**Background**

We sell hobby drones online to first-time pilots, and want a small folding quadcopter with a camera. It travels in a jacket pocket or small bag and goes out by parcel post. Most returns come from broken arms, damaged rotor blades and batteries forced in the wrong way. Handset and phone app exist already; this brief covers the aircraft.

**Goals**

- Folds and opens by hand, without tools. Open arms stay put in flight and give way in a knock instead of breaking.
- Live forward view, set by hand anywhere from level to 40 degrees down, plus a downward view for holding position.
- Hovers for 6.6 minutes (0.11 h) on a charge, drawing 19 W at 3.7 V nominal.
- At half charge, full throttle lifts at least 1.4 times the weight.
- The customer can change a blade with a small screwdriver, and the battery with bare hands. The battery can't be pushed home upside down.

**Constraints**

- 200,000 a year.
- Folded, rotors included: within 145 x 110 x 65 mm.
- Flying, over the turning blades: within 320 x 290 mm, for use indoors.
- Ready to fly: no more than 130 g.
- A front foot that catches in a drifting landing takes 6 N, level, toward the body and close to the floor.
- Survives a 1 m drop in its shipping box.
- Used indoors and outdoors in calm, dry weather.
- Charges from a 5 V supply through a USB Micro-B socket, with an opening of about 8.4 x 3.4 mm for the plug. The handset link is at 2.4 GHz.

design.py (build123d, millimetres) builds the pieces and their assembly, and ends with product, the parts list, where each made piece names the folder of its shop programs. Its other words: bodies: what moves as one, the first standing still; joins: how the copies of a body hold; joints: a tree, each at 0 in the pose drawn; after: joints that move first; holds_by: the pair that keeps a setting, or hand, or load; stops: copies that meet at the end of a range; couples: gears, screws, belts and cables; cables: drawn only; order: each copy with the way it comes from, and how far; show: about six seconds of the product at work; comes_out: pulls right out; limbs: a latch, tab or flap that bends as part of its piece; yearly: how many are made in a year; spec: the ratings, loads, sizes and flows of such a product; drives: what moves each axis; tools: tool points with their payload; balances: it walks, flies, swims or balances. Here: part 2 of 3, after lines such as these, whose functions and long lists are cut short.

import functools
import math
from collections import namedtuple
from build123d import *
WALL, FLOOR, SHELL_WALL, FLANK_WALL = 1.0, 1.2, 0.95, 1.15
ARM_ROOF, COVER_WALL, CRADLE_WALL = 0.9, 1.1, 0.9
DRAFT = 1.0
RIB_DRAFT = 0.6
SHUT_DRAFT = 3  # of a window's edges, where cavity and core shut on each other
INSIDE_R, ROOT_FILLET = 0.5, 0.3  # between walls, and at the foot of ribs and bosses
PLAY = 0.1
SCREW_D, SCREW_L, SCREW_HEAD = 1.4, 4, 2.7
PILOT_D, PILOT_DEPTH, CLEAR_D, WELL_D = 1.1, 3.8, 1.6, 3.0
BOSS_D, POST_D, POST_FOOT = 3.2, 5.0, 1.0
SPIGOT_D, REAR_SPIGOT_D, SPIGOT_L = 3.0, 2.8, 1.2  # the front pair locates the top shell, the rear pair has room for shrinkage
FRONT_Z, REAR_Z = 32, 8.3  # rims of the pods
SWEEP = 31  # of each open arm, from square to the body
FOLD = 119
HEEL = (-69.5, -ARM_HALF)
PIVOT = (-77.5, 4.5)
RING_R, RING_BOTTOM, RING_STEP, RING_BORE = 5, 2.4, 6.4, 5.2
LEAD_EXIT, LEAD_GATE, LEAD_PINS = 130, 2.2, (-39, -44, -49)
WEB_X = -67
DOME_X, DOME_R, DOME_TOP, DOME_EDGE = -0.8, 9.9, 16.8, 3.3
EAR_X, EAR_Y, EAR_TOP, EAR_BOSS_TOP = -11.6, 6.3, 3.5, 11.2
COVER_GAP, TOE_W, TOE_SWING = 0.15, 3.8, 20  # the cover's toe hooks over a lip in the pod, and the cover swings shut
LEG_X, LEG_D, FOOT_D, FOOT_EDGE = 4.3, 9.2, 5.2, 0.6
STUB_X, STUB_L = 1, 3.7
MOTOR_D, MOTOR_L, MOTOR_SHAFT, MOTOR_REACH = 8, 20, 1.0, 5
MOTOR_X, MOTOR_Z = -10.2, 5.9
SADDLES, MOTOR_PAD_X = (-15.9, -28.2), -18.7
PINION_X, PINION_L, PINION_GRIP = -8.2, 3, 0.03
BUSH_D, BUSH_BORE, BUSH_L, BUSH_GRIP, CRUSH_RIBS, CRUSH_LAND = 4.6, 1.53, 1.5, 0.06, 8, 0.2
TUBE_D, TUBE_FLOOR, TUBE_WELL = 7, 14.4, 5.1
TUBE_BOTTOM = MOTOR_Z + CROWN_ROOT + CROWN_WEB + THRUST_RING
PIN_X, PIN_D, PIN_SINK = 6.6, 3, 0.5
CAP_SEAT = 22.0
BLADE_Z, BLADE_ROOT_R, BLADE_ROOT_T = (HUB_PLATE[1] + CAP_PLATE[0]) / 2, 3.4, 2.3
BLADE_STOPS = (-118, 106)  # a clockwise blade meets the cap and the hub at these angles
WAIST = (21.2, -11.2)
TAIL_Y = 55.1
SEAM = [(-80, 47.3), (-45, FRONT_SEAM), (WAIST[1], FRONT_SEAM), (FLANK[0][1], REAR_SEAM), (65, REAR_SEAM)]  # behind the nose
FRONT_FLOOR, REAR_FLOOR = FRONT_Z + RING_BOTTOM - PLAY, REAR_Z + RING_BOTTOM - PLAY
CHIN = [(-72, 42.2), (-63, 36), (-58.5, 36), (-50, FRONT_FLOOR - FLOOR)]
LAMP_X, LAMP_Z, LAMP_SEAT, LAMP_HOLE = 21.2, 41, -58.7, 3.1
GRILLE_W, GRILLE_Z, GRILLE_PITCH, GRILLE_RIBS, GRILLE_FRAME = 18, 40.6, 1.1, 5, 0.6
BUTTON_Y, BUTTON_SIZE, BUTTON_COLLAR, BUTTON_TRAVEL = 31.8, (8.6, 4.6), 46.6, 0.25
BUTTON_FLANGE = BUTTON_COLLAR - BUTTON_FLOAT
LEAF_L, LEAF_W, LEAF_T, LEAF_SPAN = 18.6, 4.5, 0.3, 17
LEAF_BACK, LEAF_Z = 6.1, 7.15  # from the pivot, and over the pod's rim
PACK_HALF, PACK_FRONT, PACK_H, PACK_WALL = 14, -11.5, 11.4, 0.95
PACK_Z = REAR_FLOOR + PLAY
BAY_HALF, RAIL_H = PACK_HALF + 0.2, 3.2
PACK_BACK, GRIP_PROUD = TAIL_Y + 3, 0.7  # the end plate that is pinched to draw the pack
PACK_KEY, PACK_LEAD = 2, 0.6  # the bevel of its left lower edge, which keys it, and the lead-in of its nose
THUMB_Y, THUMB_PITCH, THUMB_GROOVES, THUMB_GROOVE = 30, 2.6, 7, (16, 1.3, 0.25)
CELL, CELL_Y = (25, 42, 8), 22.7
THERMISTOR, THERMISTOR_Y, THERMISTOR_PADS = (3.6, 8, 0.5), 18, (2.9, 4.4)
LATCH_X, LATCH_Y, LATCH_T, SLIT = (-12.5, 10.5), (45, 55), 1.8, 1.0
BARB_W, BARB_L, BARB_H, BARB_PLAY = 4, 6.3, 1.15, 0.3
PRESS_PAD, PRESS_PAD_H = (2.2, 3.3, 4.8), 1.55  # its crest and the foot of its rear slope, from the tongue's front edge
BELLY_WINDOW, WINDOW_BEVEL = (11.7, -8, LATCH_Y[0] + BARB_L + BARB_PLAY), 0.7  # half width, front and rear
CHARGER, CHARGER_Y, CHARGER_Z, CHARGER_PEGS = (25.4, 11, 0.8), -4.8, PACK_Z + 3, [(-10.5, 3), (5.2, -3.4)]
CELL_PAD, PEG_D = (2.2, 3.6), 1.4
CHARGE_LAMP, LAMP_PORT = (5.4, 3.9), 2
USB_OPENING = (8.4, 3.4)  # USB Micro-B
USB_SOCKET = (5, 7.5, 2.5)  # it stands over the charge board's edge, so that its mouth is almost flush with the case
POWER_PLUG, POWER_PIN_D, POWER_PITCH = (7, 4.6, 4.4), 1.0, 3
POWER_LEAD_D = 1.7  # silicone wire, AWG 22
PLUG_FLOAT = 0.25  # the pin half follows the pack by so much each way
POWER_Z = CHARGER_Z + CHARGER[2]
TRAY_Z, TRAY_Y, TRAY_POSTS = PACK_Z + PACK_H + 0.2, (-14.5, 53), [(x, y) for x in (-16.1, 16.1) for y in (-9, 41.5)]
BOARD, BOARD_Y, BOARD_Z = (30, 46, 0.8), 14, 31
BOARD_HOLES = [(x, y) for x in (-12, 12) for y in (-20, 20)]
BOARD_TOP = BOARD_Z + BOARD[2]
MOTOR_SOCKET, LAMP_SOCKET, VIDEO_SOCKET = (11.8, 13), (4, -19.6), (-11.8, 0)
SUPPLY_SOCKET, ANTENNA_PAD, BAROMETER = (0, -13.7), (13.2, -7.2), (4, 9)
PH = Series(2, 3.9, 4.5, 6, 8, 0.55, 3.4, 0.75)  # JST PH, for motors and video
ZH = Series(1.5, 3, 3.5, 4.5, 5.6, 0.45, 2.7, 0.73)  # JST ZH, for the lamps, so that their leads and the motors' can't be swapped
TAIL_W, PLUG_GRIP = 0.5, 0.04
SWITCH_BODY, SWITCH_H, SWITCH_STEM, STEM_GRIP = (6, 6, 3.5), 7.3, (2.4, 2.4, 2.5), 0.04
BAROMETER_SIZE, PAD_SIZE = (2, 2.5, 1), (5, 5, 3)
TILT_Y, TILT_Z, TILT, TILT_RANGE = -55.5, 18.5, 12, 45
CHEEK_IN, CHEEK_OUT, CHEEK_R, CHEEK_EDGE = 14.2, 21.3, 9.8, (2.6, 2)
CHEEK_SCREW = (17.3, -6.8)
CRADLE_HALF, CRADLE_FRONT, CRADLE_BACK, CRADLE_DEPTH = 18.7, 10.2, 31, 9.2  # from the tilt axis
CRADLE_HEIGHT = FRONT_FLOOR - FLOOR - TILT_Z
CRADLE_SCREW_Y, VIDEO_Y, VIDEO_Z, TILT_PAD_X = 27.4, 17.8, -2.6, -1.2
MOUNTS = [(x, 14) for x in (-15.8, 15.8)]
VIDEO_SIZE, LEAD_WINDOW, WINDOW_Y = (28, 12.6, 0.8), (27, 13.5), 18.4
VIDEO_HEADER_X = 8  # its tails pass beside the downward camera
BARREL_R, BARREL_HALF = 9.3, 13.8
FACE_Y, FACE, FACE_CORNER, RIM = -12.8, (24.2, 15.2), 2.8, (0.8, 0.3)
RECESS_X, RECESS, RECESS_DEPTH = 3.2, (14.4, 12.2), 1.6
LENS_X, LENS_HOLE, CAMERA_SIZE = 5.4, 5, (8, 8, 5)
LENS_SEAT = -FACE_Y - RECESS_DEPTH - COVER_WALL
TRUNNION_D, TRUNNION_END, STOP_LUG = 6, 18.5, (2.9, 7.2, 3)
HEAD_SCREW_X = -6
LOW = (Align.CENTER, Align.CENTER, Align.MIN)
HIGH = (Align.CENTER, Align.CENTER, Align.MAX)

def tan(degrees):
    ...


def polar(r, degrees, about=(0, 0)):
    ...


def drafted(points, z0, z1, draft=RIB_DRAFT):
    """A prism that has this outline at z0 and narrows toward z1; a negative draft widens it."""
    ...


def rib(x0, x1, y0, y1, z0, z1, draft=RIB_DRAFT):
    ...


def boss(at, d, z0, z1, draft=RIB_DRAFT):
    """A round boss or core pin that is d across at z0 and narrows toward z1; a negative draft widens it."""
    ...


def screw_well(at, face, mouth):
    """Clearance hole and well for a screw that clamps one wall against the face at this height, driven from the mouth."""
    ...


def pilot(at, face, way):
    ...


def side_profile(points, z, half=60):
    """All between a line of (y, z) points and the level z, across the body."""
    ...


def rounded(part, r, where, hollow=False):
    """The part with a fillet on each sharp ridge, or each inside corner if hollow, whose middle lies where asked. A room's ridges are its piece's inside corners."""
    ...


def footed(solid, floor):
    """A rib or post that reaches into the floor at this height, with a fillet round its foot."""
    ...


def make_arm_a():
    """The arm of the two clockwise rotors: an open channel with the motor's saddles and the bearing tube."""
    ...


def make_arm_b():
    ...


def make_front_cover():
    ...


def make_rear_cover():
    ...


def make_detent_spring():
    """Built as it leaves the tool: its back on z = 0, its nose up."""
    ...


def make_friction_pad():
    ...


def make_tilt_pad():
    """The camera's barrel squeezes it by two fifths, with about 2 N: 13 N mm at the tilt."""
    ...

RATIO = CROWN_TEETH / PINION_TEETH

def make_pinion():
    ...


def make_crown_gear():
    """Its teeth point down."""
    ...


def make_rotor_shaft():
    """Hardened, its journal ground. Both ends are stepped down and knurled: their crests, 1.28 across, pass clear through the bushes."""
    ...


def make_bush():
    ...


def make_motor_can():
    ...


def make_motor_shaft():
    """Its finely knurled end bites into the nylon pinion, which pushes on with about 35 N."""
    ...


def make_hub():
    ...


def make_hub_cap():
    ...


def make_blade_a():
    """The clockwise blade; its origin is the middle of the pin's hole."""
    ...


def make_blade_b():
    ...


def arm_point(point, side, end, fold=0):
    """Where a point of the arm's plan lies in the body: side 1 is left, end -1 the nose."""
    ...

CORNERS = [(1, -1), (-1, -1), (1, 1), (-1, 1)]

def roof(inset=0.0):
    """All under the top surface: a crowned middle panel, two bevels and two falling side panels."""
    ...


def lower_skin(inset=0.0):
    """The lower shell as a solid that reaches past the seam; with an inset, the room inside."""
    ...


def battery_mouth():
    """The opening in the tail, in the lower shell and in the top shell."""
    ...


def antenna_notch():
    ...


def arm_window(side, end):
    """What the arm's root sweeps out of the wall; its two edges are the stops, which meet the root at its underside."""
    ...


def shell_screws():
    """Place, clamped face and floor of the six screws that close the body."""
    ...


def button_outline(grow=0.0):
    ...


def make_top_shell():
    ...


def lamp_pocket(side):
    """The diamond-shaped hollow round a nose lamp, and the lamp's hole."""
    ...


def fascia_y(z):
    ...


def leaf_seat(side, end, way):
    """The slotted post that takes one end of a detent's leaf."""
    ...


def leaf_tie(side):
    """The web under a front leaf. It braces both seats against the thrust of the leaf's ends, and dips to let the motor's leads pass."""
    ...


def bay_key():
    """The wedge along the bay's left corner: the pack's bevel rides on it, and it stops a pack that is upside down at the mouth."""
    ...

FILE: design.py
def make_lower_shell():
    front, notch = PACK_FRONT - 0.15 - FLOOR, POWER_PLUG[0] / 2 + PLUG_FLOAT
    bay_wall = lambda x0, x1, y0, y1, top: footed(rib(x0, x1, y0, y1, top, REAR_FLOOR - 0.5, -RIB_DRAFT), REAR_FLOOR)
    with BuildPart() as bay:  # rails, front walls and posts of the battery bay
        for side in (-1, 1):
            add(bay_wall(side * (BAY_HALF + 0.05), side * (BAY_HALF + 0.05 + FLANK_WALL), front, TAIL_Y - 0.6, REAR_FLOOR + RAIL_H))
        add(bay_wall(-BAY_HALF - 0.5, BAY_HALF + 0.5, front, front + FLOOR, REAR_FLOOR + RAIL_H))
        for y in (front, front - 1.2 - FLOOR):  # the connector's flange drops between these two
            add(bay_wall(-6.5, 6.5, y, y + FLOOR, POWER_Z + POWER_PLUG[2] - 1))
        add(rib(-notch, notch, front - 4, front + 2, POWER_Z - PLUG_FLOAT, TRAY_Z + 1, -RIB_DRAFT), mode=Mode.SUBTRACT)
        add(bay_key())
        add([footed(boss(at, BOSS_D, TRAY_Z, REAR_FLOOR - 0.5, -RIB_DRAFT), REAR_FLOOR) for at in TRAY_POSTS])
        add(lower_skin(), mode=Mode.INTERSECT)
    with BuildPart() as room:
        add(rounded(lower_skin(SHELL_WALL), INSIDE_R, lambda at: at.Z < REAR_FLOOR + PLAY or LAMP_SEAT < at.Y < WAIST[1] and at.Z < CHIN[2][1]))
        for side in (-1, 1):  # backing of the lamp pockets
            backing = [(LAMP_X - 9.5, -69), (LAMP_X + 7, -69), (LAMP_X + 7, LAMP_SEAT), (LAMP_X - 3, LAMP_SEAT)]
            add(drafted([(side * x, y) for x, y in backing], 33, LAMP_Z + 3.9), mode=Mode.SUBTRACT)
        for side, end in CORNERS:  # the wall turns in where the open arm stops
            floor = FRONT_FLOOR if end < 0 else REAR_FLOOR
            stop = [(x, HEEL[1] - depth) for x, depth in ((HEEL[0] - 1, -0.3), (WEB_X + 4, -0.3), (WEB_X + 4, 1.4), (HEEL[0] - 1, 1.4))]
            add(drafted([arm_point(point, side, end) for point in stop], floor + 11, floor - 0.5, -RIB_DRAFT), mode=Mode.SUBTRACT)
    with BuildPart() as shell:
        add(lower_skin())
        add([side_profile(SEAM, 60), room.part, battery_mouth()[0], antenna_notch()], mode=Mode.SUBTRACT)
        add([*(arm_window(*corner) for corner in CORNERS), lamp_pocket(-1), lamp_pocket(1)], mode=Mode.SUBTRACT)
        add(bay.part)
        with BuildSketch(Plane.YZ):  # ribbed panel
            for k in range(GRILLE_RIBS):
                z = GRILLE_Z + k * GRILLE_PITCH
                Polygon(*((fascia_y(z + up) - out, z + up) for out, up in ((0.35, -0.35), (-0.3, -0.45), (-0.3, 0.45), (0.35, 0.35))), align=None)
        extrude(amount=GRILLE_W / 2, both=True)
        low, high = GRILLE_Z - 0.4, GRILLE_Z + (GRILLE_RIBS - 1) * GRILLE_PITCH + 0.4
        for x in (-GRILLE_W / 2 - PLAY, GRILLE_W / 2 + PLAY - GRILLE_FRAME):  # the frame that closes its ends
            with BuildSketch(Plane.YZ.offset(x)):
                Polygon(*((fascia_y(z) - out, z) for out, z in ((0.35, low), (-0.3, low - PLAY), (-0.3, high + PLAY), (0.35, high))), align=None)
            extrude(amount=GRILLE_FRAME, dir=(1, 0, 0))
        add([leaf_seat(side, end, way) for side, end in CORNERS for way in (-1, 1)])
        add([leaf_tie(side) for side in (-1, 1)])
        # Hollow posts: the four pivots, each with a socket for its spigot, and two in the nose
        for at, face, floor in shell_screws()[:4]:
            post = boss(at, POST_D, face + SPIGOT_L - PLAY, floor, -RIB_DRAFT)
            add([post.chamfer(0.3, None, post.edges().sort_by(Axis.Z)[-1:]), boss(at, POST_D + 2 * POST_FOOT, floor, floor + POST_FOOT, 45)])
            add(boss(at, SPIGOT_D + PLAY, face, face + SPIGOT_L, -DRAFT), mode=Mode.SUBTRACT)
        for (x, y), face, floor in shell_screws()[4:]:
            add([boss((x, y), POST_D, face, floor - 0.5, -RIB_DRAFT), rib(x, x + math.copysign(2.8, x), y - 2, y + 1.4, face, floor - 0.5, -RIB_DRAFT)])
        add([screw_well(at, face, floor - FLOOR) for at, face, floor in shell_screws()], mode=Mode.SUBTRACT)
        # Bosses and lead window for the camera unit, window under the battery
        for x, y in MOUNTS:
            add(boss((x, TILT_Y + y), BOSS_D, FRONT_FLOOR, FRONT_FLOOR + PILOT_DEPTH))
            add(pilot((x, TILT_Y + y), FRONT_FLOOR - FLOOR, 1), mode=Mode.SUBTRACT)
        add([pilot(at, TRAY_Z, -1) for at in TRAY_POSTS], mode=Mode.SUBTRACT)
        with BuildSketch(Plane.XY.offset(FRONT_FLOOR)), Locations((0, TILT_Y + WINDOW_Y)):
            RectangleRounded(*LEAD_WINDOW, 2)
        extrude(amount=-FLOOR, mode=Mode.SUBTRACT)
        half, start, stop = BELLY_WINDOW
        for grow, depth, taper in ((0, FLOOR, 0), (WINDOW_BEVEL, WINDOW_BEVEL + PLAY, 45)):  # bevelled for a fingertip
            with BuildSketch(Plane.XY.offset(REAR_FLOOR - FLOOR)), Locations((0, (start + stop) / 2)):
                RectangleRounded(2 * (half + grow), stop - start + 2 * grow, 1 + grow)
            extrude(amount=depth, taper=taper, mode=Mode.SUBTRACT)
    return shell.part


def make_power_button():
    """It is pressed on the switch's square stem, and the top shell comes down over it."""
    seat, socket = BOARD_TOP + SWITCH_H, (SWITCH_STEM[0] - STEM_GRIP) / 2
    mouth, square = seat - SWITCH_STEM[2] + PLAY, lambda half, *heights: rib(-half, half, BUTTON_Y - half, BUTTON_Y + half, *heights)
    with BuildPart() as button:
        extrude(button_outline().moved(Pos(0, 0, BUTTON_FLANGE)), 5)
        add(roof(), mode=Mode.INTERSECT)
        extrude(button_outline(WALL).moved(Pos(0, 0, BUTTON_FLANGE)), -WALL)
        extrude(button_outline(-WALL).moved(Pos(0, 0, BUTTON_FLANGE - WALL)), 1.8, mode=Mode.SUBTRACT)
        add(square(socket + WALL, mouth, BUTTON_FLANGE + WALL, -RIB_DRAFT))
        add([square(socket, mouth, seat, 0), square(socket + 0.3, mouth, mouth + 0.4, 45), square(socket - 0.2, seat, BUTTON_FLANGE + 0.8)], mode=Mode.SUBTRACT)
    return button.part


def make_board_tray():
    """Roof of the battery bay; it carries the flight board and keeps the battery connector down."""
    with BuildPart() as tray:
        with BuildSketch(Plane.XY.offset(TRAY_Z)):
            with Locations((0, sum(TRAY_Y) / 2)):
                RectangleRounded(2 * (BAY_HALF + WALL), TRAY_Y[1] - TRAY_Y[0], 2)
            with Locations(*TRAY_POSTS):
                Circle(2)
                Circle(CLEAR_D / 2, mode=Mode.SUBTRACT)
            with Locations((0, BOARD_Y + 0.5)):
                RectangleRounded(20.4, 50, 3, mode=Mode.SUBTRACT)
            with Locations((0, TRAY_Y[1])):
                RectangleRounded(22, 20, 3, mode=Mode.SUBTRACT)
        extrude(amount=WALL)
        # Two fingers reach back to the mouth and lead the pack in.
        add(side_profile([(TRAY_Y[1] - 2, TRAY_Z), (TRAY_Y[1], TRAY_Z + 0.45)], TRAY_Z - 1), mode=Mode.SUBTRACT)
        for side in (-1, 1):
            add(rib(side * (BAY_HALF - 0.2), side * (BAY_HALF + WALL - 0.1), TRAY_POSTS[0][1] + 2, TRAY_POSTS[1][1] - 2, TRAY_Z + WALL, TRAY_Z + 2.2))
        add(rib(-POWER_PLUG[0] / 2 + 0.2, POWER_PLUG[0] / 2 - 0.2, PACK_FRONT - PLAY - 1.1, PACK_FRONT - PLAY - 0.05, TRAY_Z, POWER_Z + POWER_PLUG[2] + PLUG_FLOAT))
        for x, y in BOARD_HOLES:
            add(boss((x, BOARD_Y + y), BOSS_D, BOARD_Z, TRAY_Z + WALL, -DRAFT))
            add(pilot((x, BOARD_Y + y), BOARD_Z, -1), mode=Mode.SUBTRACT)
    return tray.part


def make_flight_board():
    with BuildPart() as board:
        with BuildSketch():
            RectangleRounded(*BOARD[:2], 2)
            with Locations(*BOARD_HOLES):
                Circle(CLEAR_D / 2, mode=Mode.SUBTRACT)
            for places, poles, series in ((SOCKETS, 2, PH), (LAMP_SOCKETS, 2, ZH), ([Location((*VIDEO_SOCKET, 0), 90)], 4, PH)):
                with Locations(*places), Locations(*tail_places(poles, series)):
                    Circle(series.hole / 2, mode=Mode.SUBTRACT)
        extrude(amount=BOARD[2])
    return board.part


# ---------------------------------------------------------------- battery module

PACK_RIM, CELL_TOP = PACK_Z + PACK_H - PACK_WALL, PACK_Z + PACK_WALL + CELL[2]


def pack_outline(inset=0.0):
    with BuildSketch() as outline:
        with Locations((0, (PACK_FRONT + PACK_BACK) / 2)):
            RectangleRounded(2 * (PACK_HALF - inset), PACK_BACK - PACK_FRONT - 2 * inset, 1.5 - min(inset, 1))
    return outline.sketch


def pack_notches(grow=0.0):
    """Plans of the openings for the battery connector and the charging socket."""
    plug, usb = POWER_PLUG[0] / 2 + 0.2 + grow, USB_OPENING[0] / 2 + grow
    return [(-plug, plug, PACK_FRONT - 2, PACK_FRONT + PACK_WALL + 0.3), (PACK_HALF - PACK_WALL - 0.3, PACK_HALF + 2, CHARGER_Y - usb, CHARGER_Y + usb)]


def case_notches(grow=0.0):
    return [rib(*plan, POWER_Z - 0.2, PACK_RIM + 1, -SHUT_DRAFT) for plan in pack_notches(grow)]


def pack_skin(inset=0.0):
    """The case as a solid, bevelled along its left lower edge; with an inset, the room inside."""
    foot = PACK_HALF - PACK_KEY - inset * math.sqrt(2)
    with BuildPart() as skin:
        extrude(pack_outline(inset).moved(Pos(0, 0, PACK_RIM)), PACK_RIM - PACK_Z - inset, dir=(0, 0, -1), taper=RIB_DRAFT)
        split(bisect_by=Plane((foot, 0, PACK_Z), z_dir=(-1, 0, 1)))
    return skin.part


def make_battery_case():
    floor = PACK_Z + PACK_WALL
    with BuildPart() as case:
        add([pack_skin(), rib(-PACK_HALF - GRIP_PROUD, PACK_HALF + GRIP_PROUD, PACK_BACK - FLOOR, PACK_BACK, PACK_RIM, PACK_Z - GRIP_PROUD)])
        add([rounded(pack_skin(PACK_WALL), INSIDE_R - PLAY, lambda at: at.Z < CELL_TOP), *case_notches()], mode=Mode.SUBTRACT)
        add(side_profile([(PACK_FRONT, PACK_Z + PACK_LEAD), (PACK_FRONT + 1.5 * PACK_LEAD, PACK_Z)], PACK_Z - 1), mode=Mode.SUBTRACT)
        with Locations((0, THUMB_Y, PACK_Z)), GridLocations(0, THUMB_PITCH, 1, THUMB_GROOVES):
            Box(*THUMB_GROOVE, align=LOW, mode=Mode.SUBTRACT)
        # Latch: a tongue across the floor, whose barb catches behind the edge of the belly's window; 3 N on the pad in front of the barb free it
        (root, tip), (y0, y1) = LATCH_X, LATCH_Y
        add(rib(root, tip + SLIT, y0 - SLIT, y1 + SLIT, PACK_Z, PACK_Z + LATCH_T, 0), mode=Mode.SUBTRACT)
        add(rib(PACK_WALL / 2 - PACK_HALF, tip, y0, y1, PACK_Z, PACK_Z + LATCH_T, 0))
        add(rounded(case.part, ROOT_FILLET, lambda at: abs(at.Z - PACK_Z - LATCH_T) < 0.01 and at.X < root, hollow=True), mode=Mode.REPLACE)
        with BuildSketch(Plane.YZ.offset(tip - BARB_W)):
            Polygon(*((y0 + y, PACK_Z - depth) for y, depth in zip((0, *PRESS_PAD, BARB_L, BARB_L), (0, PRESS_PAD_H, PRESS_PAD_H, BARB_H, BARB_H, 0))), align=None)
        extrude(amount=BARB_W, dir=(1, 0, 0))
        for x, y in CHARGER_PEGS:
            add([boss((x, CHARGER_Y + y), 2.6, floor, CHARGER_Z), boss((x, CHARGER_Y + y), PEG_D, CHARGER_Z, POWER_Z - PLAY, 0)])
        add(rib(9.5, 10.5, CHARGER_Y - 1.5, CHARGER_Y + 1.5, floor, CHARGER_Z))
    return case.part


def make_battery_lid():
    with BuildPart() as lid:
        extrude(pack_outline().moved(Pos(0, 0, PACK_RIM)), PACK_WALL)
        fillet(lid.edges().group_by(Axis.Z)[-1], 0.4)
        top = PACK_Z + PACK_H
        add(side_profile([(PACK_FRONT, top - PACK_LEAD + PLAY), (PACK_FRONT + 2 * PACK_LEAD, top)], top + 1), mode=Mode.SUBTRACT)
        with BuildSketch(Plane.XY.offset(PACK_RIM)):  # the tongue that locates it
            add(pack_outline(PACK_WALL + PLAY))
            add(pack_outline(2 * PACK_WALL + PLAY), mode=Mode.SUBTRACT)
        extrude(amount=-0.6)
        for (x, y), turn in zip(CHARGER_PEGS, (90, 0)):  # ribs that keep the charge board on its pegs
            add(rib(-1.2, 1.2, -0.45, 0.45, POWER_Z, PACK_RIM, -RIB_DRAFT).moved(Location((x, CHARGER_Y + y, 0), turn)))
        with Locations((CHARGE_LAMP[0], CHARGER_Y + CHARGE_LAMP[1], top)):  # the charge lamp shines through it
            Hole(LAMP_PORT / 2)
        (x0, x1, *_), (*_, y0, y1) = pack_notches(WALL)  # two tabs shut the case's notches over the connectors
        tabs = [rib(x0, x1, PACK_FRONT + 0.02, PACK_FRONT + PACK_WALL + 0.2, PACK_RIM, POWER_Z + POWER_PLUG[2] + PLAY),
                rib(PACK_HALF - PACK_WALL - 0.2, PACK_HALF - 0.02, y0, y1, PACK_RIM, POWER_Z - 0.2 + USB_OPENING[1])]
        add([(tab & notch).solid() for tab, notch in zip(tabs, case_notches(-PLAY))])
    return lid.part


def make_charge_board():
    with BuildPart() as board:
        with BuildSketch():
            RectangleRounded(*CHARGER[:2], 1)
            with Locations(*CHARGER_PEGS):
                Circle((PEG_D + PLAY) / 2, mode=Mode.SUBTRACT)
        extrude(amount=CHARGER[2])
    return board.part


def make_cell():
    with BuildPart() as cell:
        Box(*CELL, align=LOW)
        fillet(cell.edges().filter_by(Axis.Y), 2)
    return cell.part


def make_thermistor():
    """A film sensor, taped on the cell, away from the charger's heat."""
    with BuildPart() as sensor:
        Box(*THERMISTOR, align=LOW)
    return sensor.part


def make_battery_socket():
    """Its mouth is at y = 0."""
    with BuildPart() as socket:
        Box(*POWER_PLUG, align=(Align.CENTER, Align.MIN, Align.MIN))
        with BuildSketch(Plane.XZ), Locations((0, POWER_PLUG[2] / 2)), GridLocations(POWER_PITCH, 0, 2, 1):
            Circle(POWER_PIN_D / 2 + 0.03)
        extrude(amount=-4, mode=Mode.SUBTRACT)
        with BuildSketch(Plane.XZ), Locations((0, POWER_PLUG[2] / 2)), GridLocations(POWER_PITCH, 0, 2, 1):  # funnels
            Circle(POWER_PIN_D / 2 + 0.6)
        extrude(amount=-1, taper=35, mode=Mode.SUBTRACT)
    return socket.part


def make_usb_socket():
    """It looks along +x; its mouth is at x = 0."""
    middle = USB_SOCKET[2] / 2
    with BuildPart() as socket:
        Box(*USB_SOCKET, align=(Align.MAX, Align.CENTER, Align.MIN))
        with Locations((0, 0, middle)):
            Box(4.4, 6.9, 1.85, align=(Align.MAX, Align.CENTER, Align.CENTER), mode=Mode.SUBTRACT)
        with Locations((-0.9, 0, middle)):  # tongue with the contacts
            Box(3.8, 3.7, 0.6, align=(Align.MAX, Align.CENTER, Align.CENTER))
    return socket.part


def make_battery_plug():
    with BuildPart() as plug:
        Box(*POWER_PLUG, align=(Align.CENTER, Align.MAX, Align.MIN))
        with Locations((0, -1.9, 0)):
            Box(POWER_PLUG[0] + 3, 0.9, POWER_PLUG[2], align=LOW)
        with BuildSketch(Plane.XZ), Locations((0, POWER_PLUG[2] / 2)), GridLocations(POWER_PITCH, 0, 2, 1):
            Circle(POWER_PIN_D / 2)
        extrude(amount=-3.8)
        chamfer(plug.edges().group_by(Axis.Y)[-1], 0.3)
    return plug.part


# ---------------------------------------------------------------- camera: origin on the tilt axis

def drum(half, r, edge, inset):
    """The upper half of a chamfered drum about X, with drafted ends."""
    half, r, cut = half - inset, r - inset, 1 - 0.25 * inset
    with BuildPart() as solid:
        with BuildSketch():
            Polygon((-half, 0), (half, 0), (half, r - edge[1] * cut), (half - edge[0] * cut, r), (edge[0] * cut - half, r), (-half, r - edge[1] * cut), align=None)
        revolve(axis=Axis.X, revolution_arc=180)
        add(rib(0.01 - half, half - 0.01, -2 * r, 2 * r, 0, 2 * r, DRAFT), mode=Mode.INTERSECT)
    return solid.part


@functools.cache
def cradle_skin(height, inset=0.0):
    """One half of the cradle, standing on its parting face; with an inset, the room inside."""
    with BuildPart() as skin:
        add(rib(inset - CRADLE_HALF, CRADLE_HALF - inset, inset - 1.5, CRADLE_BACK - inset, 0, height - inset, DRAFT))
        add(drum(CHEEK_OUT, CHEEK_R, CHEEK_EDGE, inset))
        add(rib(-CHEEK_IN - inset, CHEEK_IN + inset, -20, CRADLE_FRONT + inset, 0, 20, -DRAFT), mode=Mode.SUBTRACT)
    if inset:
        return rounded(skin.part, INSIDE_R, lambda at: at.Z > PLAY)
    return rounded(skin.part, INSIDE_R, lambda at: abs(at.Y - CRADLE_FRONT) < WALL and abs(at.X) < CHEEK_IN + WALL, hollow=True)


def trunnion_eyes():
    return Solid.make_cylinder(TRUNNION_D / 2 + PLAY, 2 * (CHEEK_IN + 1.5 * WALL), Plane((-CHEEK_IN - 1.5 * WALL, 0, 0), z_dir=(1, 0, 0)))


def ribbon_notch():
    return rib(LENS_X - 4, LENS_X + 4, CRADLE_FRONT - 2, CRADLE_FRONT + 2, 0, 5, SHUT_DRAFT)


def cradle_vents(z):
    """Two outlets in the back wall for the video module's heat, from the parting face to this height."""
    return [rib(side * 4, side * (CRADLE_HALF - 2.5), CRADLE_BACK - 3, CRADLE_BACK + 2, 0, z, SHUT_DRAFT) for side in (-1, 1)]


def cheek_screws():
    return [(side * CHEEK_SCREW[0], CHEEK_SCREW[1]) for side in (-1, 1)]


def wall_boss(d, height):
    """The boss of the cradle's rear screw, joined to the back wall."""
    return boss((0, CRADLE_SCREW_Y), d, 0, height, -RIB_DRAFT).fuse(rib(0.3 - d / 2, d / 2 - 0.3, CRADLE_SCREW_Y, CRADLE_BACK, 0, height, -RIB_DRAFT))


def make_cradle_top():
    stop_y = 3.5
    stop_z = stop_y * tan(TILT_RANGE) + STOP_LUG[2] / 2 / math.cos(math.radians(TILT_RANGE))
    with BuildPart() as room:
        add(cradle_skin(CRADLE_HEIGHT, CRADLE_WALL))
        for side in (-1, 1):  # stops of the tilt, and bosses
            add(rib(side * CHEEK_IN, side * CHEEK_OUT, stop_y - COVER_WALL, stop_y, stop_z, CRADLE_HEIGHT, -RIB_DRAFT), mode=Mode.SUBTRACT)
            add(rib(side * CHEEK_IN, side * CHEEK_OUT, -CHEEK_R - 1, CHEEK_SCREW[1] + POST_D / 2, 0, CHEEK_R, -RIB_DRAFT), mode=Mode.SUBTRACT)
        add(wall_boss(BOSS_D, CRADLE_HEIGHT), mode=Mode.SUBTRACT)
    with BuildPart() as cradle:
        add(cradle_skin(CRADLE_HEIGHT))
        for side in (-1, 1):
            add(rib(side * (CRADLE_HALF - 2), side * (CRADLE_HALF - 0.2), -4, 0, CHEEK_R - 1.5, CRADLE_HEIGHT, DRAFT))
        add([rounded(room.part, ROOT_FILLET, lambda at: at.Z > PLAY), trunnion_eyes(), ribbon_notch(), *cradle_vents(CRADLE_HEIGHT - 2.5), pilot((0, CRADLE_SCREW_Y), 0, 1)], mode=Mode.SUBTRACT)
        add([screw_well(at, 0, CHEEK_R) for at in cheek_screws()], mode=Mode.SUBTRACT)
        with BuildSketch(Plane.XY.offset(CRADLE_HEIGHT)):
            with Locations((0, WINDOW_Y)):
                RectangleRounded(*LEAD_WINDOW, 2)
            with Locations(*MOUNTS):
                Circle(CLEAR_D / 2)
        extrude(amount=-WALL, mode=Mode.SUBTRACT)
    return cradle.part


def make_cradle_bottom():
    floor, stop_y, stop_z = CRADLE_WALL - CRADLE_DEPTH, 5.7, -STOP_LUG[2] / 2
    roots = lambda at: at.Z < stop_z - PLAY and not stop_y + PLAY < at.Y < CHEEK_R
    with BuildPart() as room:
        add(cradle_skin(CRADLE_DEPTH, CRADLE_WALL).mirror(Plane.XY))
        for side in (-1, 1):  # stops of the tilt, bosses and ledges for the video module
            add(rib(side * CHEEK_IN, side * CHEEK_OUT, stop_y, stop_y + COVER_WALL, stop_z, -CHEEK_R, -RIB_DRAFT), mode=Mode.SUBTRACT)
            add(rib(side * CHEEK_IN, side * CHEEK_OUT, -CHEEK_R - 1, CHEEK_SCREW[1] + BOSS_D / 2, 0, -CHEEK_R, -RIB_DRAFT), mode=Mode.SUBTRACT)
            add(rib(side * 12, side * 12.9, CRADLE_FRONT, VIDEO_Y + VIDEO_SIZE[1] / 2, VIDEO_Z, -CRADLE_DEPTH, -RIB_DRAFT), mode=Mode.SUBTRACT)
        add(wall_boss(POST_D, -CRADLE_DEPTH), mode=Mode.SUBTRACT)
    with BuildPart() as cradle:
        add(cradle_skin(CRADLE_DEPTH).mirror(Plane.XY))
        add([rounded(room.part, ROOT_FILLET, roots), trunnion_eyes(), *cradle_vents(VIDEO_Z), screw_well((0, CRADLE_SCREW_Y), 0, -CRADLE_DEPTH)], mode=Mode.SUBTRACT)
        add([pilot(at, 0, -1) for at in cheek_screws()], mode=Mode.SUBTRACT)
        with BuildSketch(Plane.XY.offset(floor)), Locations((0, VIDEO_Y)):  # pocket of the downward camera
            Rectangle(CAMERA_SIZE[0] + 2 * (WALL + PLAY), CAMERA_SIZE[1] + 2 * (WALL + PLAY))
            Rectangle(CAMERA_SIZE[0] + 2 * PLAY, CAMERA_SIZE[1] + 2 * PLAY, mode=Mode.SUBTRACT)
        extrude(amount=2)
        with BuildSketch(Plane.XY.offset(floor + INSIDE_R)):  # lens hole, vents and the driver's way to the unit's two screws
            with Locations((0, VIDEO_Y)):
                Circle(LENS_HOLE / 2)
            with Locations((-8.6, VIDEO_Y), (8.6, VIDEO_Y)), GridLocations(2.6, 0, 2, 1):
                SlotOverall(9, 1.2, rotation=90)
            with Locations(*MOUNTS):
                Circle(WELL_D / 2 + PLAY)
        extrude(amount=-WALL - INSIDE_R, mode=Mode.SUBTRACT)
    return cradle.part


# The two halves of the head are built on their parting face: the front one looks along +z.
@functools.cache
def head_skin(front, inset=0.0):
    with BuildPart() as skin:
        add(drum(BARREL_HALF, BARREL_R, (0.8, 0.8), inset))
        if front:
            reach = -FACE_Y - (inset and RECESS_DEPTH + inset)
            with BuildSketch(Plane.XY.offset(reach)):
                RectangleRounded(FACE[0] - 2 * inset, FACE[1] - 2 * inset, FACE_CORNER - inset)
            with BuildSketch(Plane.XY.offset(2)):
                RectangleRounded(FACE[0] + 1.2 - 2 * inset, FACE[1] + 1.2 - 2 * inset, FACE_CORNER + 0.6 - inset)
            loft()
    return skin.part


def half_trunnions():
    with BuildPart() as pins:
        with BuildSketch():
            for side in (-1, 1):
                with Locations((side * (TRUNNION_END + BARREL_HALF - 0.6) / 2, 0)):
                    Rectangle(TRUNNION_END - BARREL_HALF + 0.6, TRUNNION_D / 2, align=(Align.CENTER, Align.MIN))
        revolve(axis=Axis.X, revolution_arc=180)
    return pins.part

def make_camera_front():
    with BuildPart() as room:
        add(head_skin(True, COVER_WALL))
        add(boss((HEAD_SCREW_X, 0), BOSS_D, 0, LENS_SEAT + 0.5, -RIB_DRAFT), mode=Mode.SUBTRACT)
        for side in (-1, 1):  # ribs that locate the camera module
            add(rib(LENS_X - 4, BARREL_HALF, side * (CAMERA_SIZE[1] / 2 + PLAY), side * (CAMERA_SIZE[1] / 2 + PLAY + COVER_WALL), LENS_SEAT + 0.5, LENS_SEAT - 2, 0), mode=Mode.SUBTRACT)
    with BuildPart() as head:
        add([head_skin(True), half_trunnions()])
        add([room.part, pilot((HEAD_SCREW_X, 0), 0, 1)], mode=Mode.SUBTRACT)
        with BuildSketch(Plane.XY.offset(-FACE_Y)):
            RectangleRounded(FACE[0] - 2 * RIM[0], FACE[1] - 2 * RIM[0], FACE_CORNER - RIM[0])
        extrude(amount=-RIM[1], mode=Mode.SUBTRACT)
        with BuildSketch(Plane.XY.offset(-FACE_Y)), Locations((RECESS_X, 0)):
            RectangleRounded(*RECESS, 1)
        extrude(amount=-RECESS_DEPTH, taper=20, mode=Mode.SUBTRACT)
        add(boss((LENS_X, 0), LENS_HOLE, LENS_SEAT, -FACE_Y, 0), mode=Mode.SUBTRACT)
    return head.part


def make_camera_back():
    with BuildPart() as head:
        add([head_skin(False), half_trunnions()])
        add(head_skin(False, COVER_WALL), mode=Mode.SUBTRACT)
        add(boss((HEAD_SCREW_X, 0), POST_D, 0, BARREL_R - 0.5, -RIB_DRAFT))
        add(screw_well((HEAD_SCREW_X, 0), 0, BARREL_R + 1), mode=Mode.SUBTRACT)
        for side in (-1, 1):  # lugs that meet the stops of the tilt
            add(rib(side * (TRUNNION_END - STOP_LUG[0]), side * (TRUNNION_END - 0.1), -STOP_LUG[2] / 2, STOP_LUG[2] / 2, 1, STOP_LUG[1]))
        with Locations((LENS_X, 0, BARREL_R)):  # way of the ribbon
            Box(7, 1.6, 3 * WALL, mode=Mode.SUBTRACT)
    return head.part


def make_camera_module():
    """It looks along +z; the holder's front face is at z = 0."""
    with BuildPart() as module:
        Box(*CAMERA_SIZE, align=HIGH)
        Cylinder(LENS_HOLE / 2 - PLAY, 0.3, align=LOW)
        with Locations((0, 0, 0.3)):
            Cone(1.3, 0.8, 0.25, align=LOW)
    return module.part


def make_video_module():
    with BuildPart() as module:
        Box(*VIDEO_SIZE, align=LOW)
        with Locations((-7, 0, VIDEO_SIZE[2])):
            Box(9, 9, 1.5, align=LOW)  # shield of the radio
        with Locations((LENS_X, -4, VIDEO_SIZE[2]), (LENS_X, 4, VIDEO_SIZE[2])):
            Box(9, 3, 1.2, align=LOW)  # ribbon sockets
        with Locations((VIDEO_HEADER_X, 0, VIDEO_SIZE[2])), Locations(*tail_places(4)):
            Hole(PH.hole / 2)
    return module.part


# ---------------------------------------------------------------- small parts

def make_screw():
    with BuildPart() as screw:
        Cylinder(SCREW_HEAD / 2, 1.15, align=LOW)
        fillet(screw.edges().group_by(Axis.Z)[-1], 0.45)
        Cylinder(SCREW_D / 2, SCREW_L - 1.1, align=HIGH)
        with Locations((0, 0, -SCREW_L)):
            Cone(0.15, SCREW_D / 2, 1.1, align=LOW)
        with Locations((0, 0, 1.15)):
            Box(1.5, 0.35, 1.2, mode=Mode.SUBTRACT)
            Box(0.35, 1.5, 1.2, mode=Mode.SUBTRACT)
    return screw.part


def make_lamp():
    with BuildPart() as lamp:
        Cylinder(1.5, 5.2, align=LOW)
        fillet(lamp.edges().group_by(Axis.Z)[-1], 1.45)
        Cylinder(1.9, 1, align=LOW)
        with GridLocations(2.5, 0, 2, 1):
            Box(0.5, 0.5, 4, align=HIGH)
    return lamp.part


def tail_places(poles, series=PH):
    return [(series.pitch * (pole - (poles - 1) / 2), series.row) for pole in range(poles)]


def header_shroud(poles, series):
    length = series.end + series.pitch * (poles - 1)
    with BuildPart() as shroud:
        Box(length, series.depth, series.height, align=LOW)
        with Locations((0, 0, 1.5)):
            Box(length - 1, series.depth - 1, series.height, align=LOW, mode=Mode.SUBTRACT)
        with Locations((0, series.depth / 2, 3)):
            Box(1.2, 2, series.height, align=LOW, mode=Mode.SUBTRACT)  # keyway
    return shroud.part


def make_socket(poles=2, series=PH):
    with BuildPart() as socket:
        add(header_shroud(poles, series))
        with Locations(*tail_places(poles, series)):
            Box(TAIL_W, TAIL_W, series.tail, align=HIGH)
    return socket.part


def make_supply_socket():
    return header_shroud(2, PH._replace(pitch=POWER_PITCH))


def make_plug(poles=2, series=PH):
    length = series.end + series.pitch * (poles - 1)
    with BuildPart() as plug:
        with Locations((0, 0, 1.5)):
            Box(length - 1 + PLUG_GRIP, series.depth - 1 + PLUG_GRIP, series.mated - 1.5, align=LOW)
        with Locations((0, 0, series.mated)):
            Box(length, series.depth, 1, align=HIGH)
        with Locations((0, series.depth / 2 - 0.5, 3.2)):
            Box(1, 1, series.mated - 3.2, align=LOW)  # key
    return plug.part


def make_switch_body():
    with BuildPart() as body:
        Box(*SWITCH_BODY, align=LOW)
        add([boss((0, 0), 3.56, 2, SWITCH_BODY[2], 0), boss((0, 0), 4.56, 2 - BUTTON_TRAVEL, SWITCH_BODY[2] - 0.4, 0)], mode=Mode.SUBTRACT)
    return body.part


def make_switch_plunger():
    with BuildPart() as plunger:
        add([boss((0, 0), 4.5, 2, SWITCH_BODY[2] - 0.4, 0), boss((0, 0), 3.5, 2, SWITCH_H - SWITCH_STEM[2], 0)])
        with Locations((0, 0, SWITCH_H)):
            Box(*SWITCH_STEM, align=HIGH)
    return plunger.part


def make_barometer():
    with BuildPart() as chip:
        Box(*BAROMETER_SIZE, align=LOW)
    return chip.part


def make_barometer_pad():
    with BuildPart() as pad:
        Box(*PAD_SIZE, align=LOW)
    return pad.part


# ---------------------------------------------------------------- places

NAMES = ["front left", "front right", "rear left", "rear right"]
HUB_ANGLES = [3, -52, 42, 90]  # of each hub's first pin, from +x
BLADE_FOLDS = [(20, 94), (8, -3), (58, 82), (7, -52)]  # from straight, anticlockwise

FOOT_Y, STUB_Y = arm_point((LEG_X, 0), 1, -1)[1], arm_point((STUB_X, 0), 1, 1)[1]
PITCH = math.degrees(math.atan2(REAR_Z - STUB_L, STUB_Y - FOOT_Y))
STANCE = Pos(0, FOOT_Y, (FOOT_D / 2 - FOOT_EDGE) * tan(PITCH)) * Rot(-PITCH, 0, 0) * Pos(0, -FOOT_Y, 0)
HEADINGS = [90 + side * (end * SWEEP - 90) for side, end in CORNERS]
HANDS = [-side * end for side, end in CORNERS]  # 1: arm A, whose rotor turns clockwise
ARMS = [STANCE * Location((*arm_point((0, 0), side, end), FRONT_Z if end < 0 else REAR_Z), heading) for (side, end), heading in zip(CORNERS, HEADINGS)]
MOTORS = [arm * Location((MOTOR_X, 0, MOTOR_Z), (0, 90, 0)) for arm in ARMS]
HUBS = [arm * Rot(0, 0, angle - heading) for arm, angle, heading in zip(ARMS, HUB_ANGLES, HEADINGS)]
BLADES = [[hub * Rot(0, 0, 180 * k) * Location((PIN_X, 0, BLADE_Z), fold) for k, fold in enumerate(folds)] for hub, folds in zip(HUBS, BLADE_FOLDS)]
CRADLE = STANCE * Pos(0, TILT_Y, TILT_Z)
HEAD_FRONT, HEAD_BACK = CRADLE * Rot(90 + TILT, 0, 0), CRADLE * Rot(TILT - 90, 0, 0)
FLIGHT_BOARD = STANCE * Pos(0, BOARD_Y, BOARD_Z)
ON_BOARD = FLIGHT_BOARD * Pos(0, 0, BOARD[2])
SOCKETS = [Location((side * MOTOR_SOCKET[0], end * MOTOR_SOCKET[1], 0), 90) for side, end in CORNERS]
LAMP_SOCKETS = [Pos(side * LAMP_SOCKET[0], LAMP_SOCKET[1], 0) for side in (1, -1)]
LAMPS = [STANCE * Location((side * LAMP_X, LAMP_SEAT + 1, LAMP_Z), (90, 0, 0)) for side in (1, -1)]
VIDEO_SOCKETS = [ON_BOARD * Location((*VIDEO_SOCKET, 0), 90), CRADLE * Pos(VIDEO_HEADER_X, VIDEO_Y, VIDEO_Z + VIDEO_SIZE[2])]
LEAVES = [arm * Location((PIVOT[0], hand * PIVOT[1], LEAF_Z + LEAF_W / 2), hand * SWEEP) * Pos(-LEAF_BACK, 0, 0) * Rot(0, 90, 90) for arm, hand in zip(ARMS, HANDS)]
UPWARD = Rot(180, 0, 0)


def point(place, *xyz):
    return [round(v, 3) for v in (place * Pos(*xyz)).position]


def way(place, *xyz):
    return [round(v, 5) for v in ((place * Pos(*xyz)).position - place.position).normalized()]


def shift(place, *xyz):
    return [round(v, 3) for v in (place * Pos(*xyz)).position - place.position]


UP, DOWN, AFT = (way(STANCE, *v) for v in ((0, 0, 1), (0, 0, -1), (0, 1, 0)))

if __name__ == "__main__":
    arm_a, arm_b, blade_a, blade_b, front_cover, rear_cover = make_arm_a(), make_arm_b(), make_blade_a(), make_blade_b(), make_front_cover(), make_rear_cover()
    can, motor_shaft, pinion, gear, shaft, bush = make_motor_can(), make_motor_shaft(), make_pinion(), make_crown_gear(), make_rotor_shaft(), make_bush()
    hub, cap, screw, lamp, socket, plug, camera = make_hub(), make_hub_cap(), make_screw(), make_lamp(), make_socket(), make_plug(), make_camera_module()
    video_socket, video_plug, leaf, pad = make_socket(4), make_plug(4), make_detent_spring(), make_friction_pad()
    lamp_socket, lamp_plug = make_socket(2, ZH), make_plug(2, ZH)
    assembly = Compound(children=[
        STANCE * make_lower_shell(),  # Lower shell-1
        STANCE * make_top_shell(),  # Top shell-1
        STANCE * make_power_button(),  # Power button-1
        STANCE * make_board_tray(),  # Board tray-1
        FLIGHT_BOARD * make_flight_board(),  # Flight board-1
        ON_BOARD * Pos(0, BUTTON_Y - BOARD_Y, 0) * make_switch_body(),  # Switch body-1
        ON_BOARD * Pos(0, BUTTON_Y - BOARD_Y, 0) * make_switch_plunger(),  # Switch plunger-1
        ON_BOARD * Pos(*BAROMETER, 0) * make_barometer(),  # Barometer-1
        ON_BOARD * Pos(*BAROMETER, BAROMETER_SIZE[2]) * make_barometer_pad(),  # Barometer pad-1
        *[ON_BOARD * place * socket for place in SOCKETS],  # Socket
        *[ON_BOARD * place * plug for place in SOCKETS],  # Plug
        *[ON_BOARD * place * lamp_socket for place in LAMP_SOCKETS],  # Lamp socket
        *[ON_BOARD * place * lamp_plug for place in LAMP_SOCKETS],  # Lamp plug
        *[place * video_socket for place in VIDEO_SOCKETS],  # Video socket
        *[place * video_plug for place in VIDEO_SOCKETS],  # Video plug
        ON_BOARD * Pos(*SUPPLY_SOCKET, 0) * make_supply_socket(),  # Supply socket-1
        ON_BOARD * Pos(*SUPPLY_SOCKET, 0) * make_plug(2, PH._replace(pitch=POWER_PITCH)),  # Supply plug-1
        *[place * lamp for place in LAMPS],  # Nose lamp
        STANCE * Pos(0, PACK_FRONT, POWER_Z) * make_battery_plug(),  # Battery plug-1
        *[place * arm_a for place, hand in zip(ARMS, HANDS) if hand > 0],  # Arm A
        *[place * arm_b for place, hand in zip(ARMS, HANDS) if hand < 0],  # Arm B
        *[place * front_cover for place in ARMS[:2]],  # Front cover
        *[place * rear_cover for place in ARMS[2:]],  # Rear cover
        *[place * leaf for place in LEAVES],  # Detent spring
        *[place * Pos(MOTOR_PAD_X, 0, COVER_WALL) * pad for place in ARMS],  # Friction pad
        *[place * can for place in MOTORS],  # Motor can
        *[place * motor_shaft for place in MOTORS],  # Motor shaft
        *[place * Pos(0, 0, PINION_X - MOTOR_X) * pinion for place in MOTORS],  # Pinion
        *[place * gear for place in ARMS],  # Crown gear
        *[place * shaft for place in ARMS],  # Rotor shaft
        *[place * Pos(0, 0, z) * bush for place in ARMS for z in (TUBE_BOTTOM, TUBE_FLOOR - BUSH_L)],  # Bush
        *[place * hub for place in HUBS],  # Hub
        *[place * cap for place in HUBS],  # Hub cap
        *[place * blade_a for pair, hand in zip(BLADES, HANDS) if hand > 0 for place in pair],  # Blade A
        *[place * blade_b for pair, hand in zip(BLADES, HANDS) if hand < 0 for place in pair],  # Blade B
        CRADLE * make_cradle_top(),  # Cradle top-1
        CRADLE * make_cradle_bottom(),  # Cradle bottom-1
        CRADLE * Location((TILT_PAD_X, CRADLE_FRONT, -0.5), (90, 0, 0)) * make_tilt_pad(),  # Tilt pad-1
        HEAD_FRONT * make_camera_front(),  # Camera front-1
        HEAD_BACK * make_camera_back(),  # Camera back-1
        HEAD_FRONT * Pos(LENS_X, 0, LENS_SEAT) * camera,  # Camera module-1
        CRADLE * Pos(0, VIDEO_Y, CRADLE_WALL - CRADLE_DEPTH) * UPWARD * camera,  # Camera module-2
        CRADLE * Pos(0, VIDEO_Y, VIDEO_Z) * make_video_module(),  # Video module-1
        STANCE * make_battery_case(),  # Battery case-1
        STANCE * make_battery_lid(),  # Battery lid-1
        STANCE * Pos(0, CELL_Y, PACK_Z + PACK_WALL) * make_cell(),  # Cell-1
        STANCE * Pos(0, THERMISTOR_Y, CELL_TOP) * make_thermistor(),  # Thermistor-1
        STANCE * Pos(0, CHARGER_Y, CHARGER_Z) * make_charge_board(),  # Charge board-1
        STANCE * Pos(0, PACK_FRONT + PLAY, POWER_Z) * make_battery_socket(),  # Battery socket-1
        STANCE * Pos(PACK_HALF - 2 * PLAY, CHARGER_Y, POWER_Z) * make_usb_socket(),  # USB socket-1
        *[place * Pos(0, 0, CAP_SEAT) * screw for place in HUBS],  # Hub screw
        *[place * Pos(EAR_X, side * EAR_Y, EAR_TOP - WALL) * UPWARD * screw for place in ARMS for side in (-1, 1)],  # Pod screw
        *[STANCE * Pos(*at, face - WALL) * UPWARD * screw for at, face, floor in shell_screws()],  # Shell screw
        *[STANCE * Pos(*at, TRAY_Z + WALL) * screw for at in TRAY_POSTS],  # Tray screw
        *[ON_BOARD * Pos(*at, 0) * screw for at in BOARD_HOLES],  # Board screw
        *[CRADLE * Pos(*at, WALL) * screw for at in cheek_screws()],  # Cheek screw
        CRADLE * Pos(0, CRADLE_SCREW_Y, -WALL) * UPWARD * screw,  # Cradle screw-1
        *[CRADLE * Pos(*at, CRADLE_HEIGHT - CRADLE_WALL) * UPWARD * screw for at in MOUNTS],  # Mounting screw
        HEAD_BACK * Pos(HEAD_SCREW_X, 0, WALL) * screw,  # Head screw-1
    ])


# ---------------------------------------------------------------- product

def copies(name, *numbers):
    return [f"{name}-{n}" for n in numbers]


def made(name, material="ABS", finish="#1d1e20 plastic", **flags):
    return {name: {"folder": name.lower().replace(" ", "_"), "material": material, "finish": finish, **flags}}


def bought(name, what, material, finish, grams):
    return {name: {"bought": what, "material": material, "finish": finish, "grams": grams}}


def put(names, side=None, travel=15):
    return {"put": [names] if isinstance(names, str) else names, **({"from": side, "travel": travel} if side else {})}


def way_of(body, place, *stations):
    """A cable's stations on one body: a point, and the way that the cable runs there."""
    return [[body, point(place, *at), way(place, *along)] for at, along in stations]


MOTOR = "coreless motor 8 x 20, knurled shaft 1, 3.7 V, 48000 rpm, 0.4 ohm"
SWITCH = "tactile switch 6 x 6 x 7.3 with a square stem for a cap, surface mount, 1.6 N"
POWER_PAIR = "battery connector, 2 poles, 9 A, "
HEADERS = ["Video socket-1", "Supply socket-1", *copies("Socket", 1, 2, 3, 4), *copies("Lamp socket", 1, 2)]
ARM_COPIES = ["Arm A-1", "Arm B-1", "Arm B-2", "Arm A-2"]
COVER_COPIES = [*copies("Front cover", 1, 2), *copies("Rear cover", 1, 2)]
BLADE_COPIES = [copies("Blade A", 1, 2), copies("Blade B", 1, 2), copies("Blade B", 3, 4), copies("Blade A", 3, 4)]
# The motor gives 0.74 mN m an ampere and the gear passes 85%. Hover, at 117 g with the leads, takes 2.7 mN m at 6400 rpm and needs 2.9 V of the cell.
# With 0.06 ohm in cell, protection and connector and 0.08 in each motor's switch and leads, full throttle lifts 1.8 times the weight on a full cell, 1.6 at half charge and 1.4 at the end.
RATED_NM, PEAK_NM, ROTOR_RPM = 0.0037, 0.0047, 8100  # at 1.6 A, and at the board's limit of 2 A
LATCH_LIFT = 4.6  # degrees that the battery's tongue bends
STOW_HUB, STOW_BLADE = 100, 90

bodies, joints, stops, couples, drives, joins, cables, arm_steps = {"frame": ["Lower shell-1"]}, [], [], [], [], [], [], []
opened, stowed, folded, spun = {}, [], [], []
for k, (name, (side, end), hand, arm) in enumerate(zip(NAMES, CORNERS, HANDS, ARMS)):
    n, shell = k + 1, "Lower shell-1"
    bushes, pod_screws = copies("Bush", 2 * n - 1, 2 * n), copies("Pod screw", 2 * n - 1, 2 * n)
    bodies[f"{name} arm"] = [ARM_COPIES[k], COVER_COPIES[k], f"Motor can-{n}", f"Friction pad-{n}", *bushes, *pod_screws]
    bodies[f"{name} motor"] = [f"Motor shaft-{n}", f"Pinion-{n}"]
    bodies[f"{name} rotor"] = [f"{piece}-{n}" for piece in ("Rotor shaft", "Crown gear", "Hub", "Hub cap", "Hub screw")]
    joins += [*([bush, ARM_COPIES[k], "press"] for bush in bushes), [f"Friction pad-{n}", COVER_COPIES[k], "glue"], [f"Pinion-{n}", f"Motor shaft-{n}", "press"],
              [f"Crown gear-{n}", f"Rotor shaft-{n}", "press"], [f"Hub-{n}", f"Rotor shaft-{n}", "press"]]

    # Stowed, the hub stands across its arm and both blades point back along it.
    hub_turn = (HEADINGS[k] + hand * STOW_HUB - HUB_ANGLES[k]) % 360
    stowed.append({f"{name} rotor": hub_turn})
    blade_joints = []
    for b, (copy, place, fold) in enumerate(zip(BLADE_COPIES[k], BLADES[k], BLADE_FOLDS[k])):
        blade = f"{name} blade {b + 1}"
        ends = sorted(hand * angle - fold for angle in BLADE_STOPS)
        bodies[blade] = [copy]
        blade_joints.append({"name": blade, "type": "hinge", "on": f"{name} rotor", "moves": blade, "at": point(place, 0, 0, 0), "axis": UP, "range": ends, "holds_by": "load",
                             "after": {f"{name} blade {2 - b}": -BLADE_FOLDS[k][1 - b]}})
        stops += [{"joint": blade, "at": hand * angle - fold, "between": [copy, f"{piece}-{n}"]} for angle, piece in zip(BLADE_STOPS, ("Hub cap", "Hub"))]
        opened[blade] = -fold
        stowed[k][blade] = hand * STOW_BLADE * (1 - 2 * b) - fold
    folded.append({f"{name} fold": FOLD})
    spun.append((f"{name} rotor", hub_turn, -hand))
    # Between its two grooves the ring bends the leaf aside by 0.85, with 16 N, and the arm gives way at about 80 N mm; the leaf is drawn only as it leaves the tool
    joints += [{"name": f"{name} fold", "type": "hinge", "on": "frame", "moves": f"{name} arm", "at": point(arm, PIVOT[0], hand * PIVOT[1], RING_STEP), "axis": UP if hand > 0 else DOWN,
                "range": [0, FOLD], "lifted": True, "holds_by": [f"Detent spring-{n}", ARM_COPIES[k]]},
               {"name": f"{name} rotor", "type": "hinge", "on": f"{name} arm", "moves": f"{name} rotor", "at": point(arm, 0, 0, TUBE_FLOOR - BUSH_L / 2), "axis": UP},
               {"name": f"{name} motor", "type": "hinge", "on": f"{name} arm", "moves": f"{name} motor", "at": point(MOTORS[k], 0, 0, -2), "axis": way(arm, 1, 0, 0)}, *blade_joints]
    stops += [{"joint": f"{name} fold", "at": at, "between": [ARM_COPIES[k], shell]} for at in (0, FOLD)]
    couples.append({"follows": f"{name} motor", "drive": f"{name} rotor", "ratio": RATIO, "between": [f"Pinion-{n}", f"Crown gear-{n}"]})
    drives.append({"joint": f"{name} rotor", "by": [f"Motor can-{n}", f"Motor shaft-{n}"], "rated": RATED_NM, "peak": PEAK_NM, "speed": 6 * ROTOR_RPM})

    hook_in = {"put": [f"@{name} cover"], "turn": {"at": point(arm, DOME_X + DOME_R, 0, 0), "axis": way(arm, 0, -1, 0), "angle": TOE_SWING}, "path": [shift(arm, -0.8, 0, -0.2), shift(arm, 0, 0, -8)]}
    arm_steps += [{"group": f"{name} shaft", "steps": [put(f"Rotor shaft-{n}"), put(f"Crown gear-{n}", DOWN, 5)]},
                  {"group": f"{name} motor", "steps": [put([f"Motor can-{n}", f"Motor shaft-{n}"]), put(f"Pinion-{n}", way(arm, 1, 0, 0), 6)]},
                  {"group": f"{name} cover", "steps": [put(COVER_COPIES[k]), put(f"Friction pad-{n}", UP, 5)]},
                  # The hub is pressed on while the pod is open and empty, with an anvil under the shaft's lower end.
                  {"group": f"{name} arm", "steps": [put(ARM_COPIES[k]), put(bushes[0], DOWN, 12), put(bushes[1], UP, 8), put(f"@{name} shaft", DOWN, 20), put(f"Hub-{n}", UP, 8),
                                                     put(f"@{name} motor", DOWN), hook_in, put(pod_screws, DOWN, 10), put(BLADE_COPIES[k], UP, 8),
                                                     put(f"Hub cap-{n}", UP, 5), put(f"Hub screw-{n}", UP, 8)]}]

    # The motor's two leads weave through the pins in the channel, and run round the post, out at the back of the ring and under the leaf.
    for wire, colour in enumerate(("red pvc", "blue pvc") if hand > 0 else ("white pvc", "black pvc")):
        z, pole = 4.4 + 0.85 * wire, PH.pitch * (wire - 0.5)
        ring = lambda r, angle: (*polar(r, angle, PIVOT), z)
        inside = [((MOTOR_X - MOTOR_L + 0.4, 1.4 * pole, MOTOR_Z), (-1, 0, 0)), *(((x, 1.15 * (-1) ** i, z + 4.5), (-1, 0, 0)) for i, x in enumerate(LEAD_PINS)),
                  ((-62, 0.3, z), (-1, 0, 0)), ((WEB_X, 0.3, z), (-1, 0, 0)), (ring(7.5, -22), (-1, 0.5, 0)), (ring(4.5, -10), (*polar(1, 135), 0)),
                  *((ring(3.3, angle), (*polar(1, angle + 90), 0)) for angle in (30, 65, 98)), (ring(4.5, LEAD_EXIT), (*polar(1, 162), 0)), (ring(6.2, LEAD_EXIT + 8), (*polar(1, 165), 0))]
        inside = [((a, hand * b, c), (u, hand * v, w)) for (a, b, c), (u, v, w) in inside]
        plug_at = (side * MOTOR_SOCKET[0], BOARD_Y + end * MOTOR_SOCKET[1] + pole, BOARD_TOP + PH.mated)
        if end < 0:
            loop = [((side * 16.5, -26.8, FRONT_Z + z + 0.3), (-side, 0, 0.1)), ((side * 11.5, -26, FRONT_Z + z + 3), (-side, 0.7, 0.7)), ((side * 9, -18, 43 + wire), (0, 1, 0.2)), ((plug_at[0], plug_at[1] - 4, 44 + wire), (0, 1, 0))]
        else:
            loop = [((side * 19.4, 26.6 + pole / 2, REAR_Z + z + 0.2), (-side, 0.1, 0.1)), ((side * 16.8, 27 + pole / 2, REAR_Z + 9), (0, 0, 1)), ((side * 16.8, 27 + pole / 2, 38), (0, 0, 1)), ((side * 14.3, plug_at[1], 43.2), (-side, 0, 0))]
        cables.append({"d": 0.8, "finish": colour, "through": [*way_of(f"{name} arm", arm, *inside), *way_of("frame", STANCE, *loop, (plug_at, (0, 0, -1)))]})

for k, joint in enumerate(j for j in joints if j["name"].endswith("fold")):
    joint["after"] = {**stowed[k], **({**stowed[k + 2], **folded[k + 2]} if k < 2 else {})}

for side, pole in ((side, pole) for side in (1, -1) for pole in (-1, 1)):
    x = side * LAMP_SOCKET[0] + pole * ZH.pitch / 2
    cables.append({"d": 0.6, "finish": "red pvc" if pole < 0 else "black pvc", "through": way_of(
        "frame", STANCE, ((side * LAMP_X + pole * 1.25, LAMP_SEAT + 5, LAMP_Z), (0, 1, 0)), ((side * 13 + pole * 0.4, -44, 44), (-side, 1, 0.2)), ((side * 5 + pole * 0.4, -25, 46), (0, 1, 0)),
        ((x, BOARD_Y + LAMP_SOCKET[1] - 4, 42.5), (0, 1, -0.3)), ((x, BOARD_Y + LAMP_SOCKET[1], BOARD_TOP + ZH.mated), (0, 0, -1)))})
for side, colour in ((1, "red silicone"), (-1, "black silicone")):  # soldered upright to the tails of the battery connector's pin half, and to the cell's tabs
    x, tail, bend = side * POWER_PITCH / 2, PACK_FRONT - POWER_PLUG[1] - POWER_LEAD_D / 2, 3.2 * POWER_LEAD_D
    cables += [{"d": POWER_LEAD_D, "finish": colour, "through": way_of(
                   "frame", STANCE, ((x, tail, POWER_Z + POWER_PLUG[2] / 2), (0, 0, 1)), ((x, tail, 34), (0, 0, 1)),
                   ((x, BOARD_Y + SUPPLY_SOCKET[1] - bend, BOARD_TOP + PH.mated + bend), (0, 1, 0)), ((x, BOARD_Y + SUPPLY_SOCKET[1], BOARD_TOP + PH.mated), (0, 0, -1)))},
               {"d": POWER_LEAD_D, "finish": colour, "through": way_of(
                   "battery", STANCE, ((side * CELL_PAD[0], CELL_Y - CELL[1] / 2, CELL_TOP - 0.5), (0, -2, -1)), ((side * CELL_PAD[0], CHARGER_Y + CELL_PAD[1], POWER_Z), (0, 0, -1)))}]
for side, y in zip((1, -1), THERMISTOR_PADS):
    cables.append({"d": 0.4, "finish": "black pvc", "through": way_of(
        "battery", STANCE, ((side * 0.6, THERMISTOR_Y - THERMISTOR[1] / 2, CELL_TOP + 0.3), (0, -1, 0)), ((side * 0.5, CELL_Y - CELL[1] / 2, CELL_TOP + 0.4), (0, -1, 0)), ((0, CHARGER_Y + y, POWER_Z), (0, 0, -1)))})
for pole, colour in enumerate(("red pvc", "black pvc", "yellow pvc", "white pvc")):  # supply and serial line of the video module
    x, y, start = 0.8 * pole - 2, BOARD_Y + VIDEO_SOCKET[1] + PH.pitch * (pole - 1.5), VIDEO_HEADER_X + PH.pitch * (pole - 1.5)
    cables.append({"d": 0.6, "finish": colour, "through": [
        *way_of("frame", CRADLE, ((start, VIDEO_Y, VIDEO_Z + VIDEO_SIZE[2] + PH.mated), (0, 0, 1)), ((x + 5, VIDEO_Y, CRADLE_HEIGHT + 4), (-0.3, 0, 1))),
        *way_of("frame", STANCE, ((x, -29, 44), (0, 1, 0)), ((x, -14, 47.5), (0, 1, 0.1)), ((x - 4, y - 6, 47), (-0.5, 1, -0.1)), ((VIDEO_SOCKET[0] + 3, y, 45), (-1, 0, -0.5)),
                ((VIDEO_SOCKET[0], y, BOARD_TOP + PH.mated), (0, 0, -1)))]})
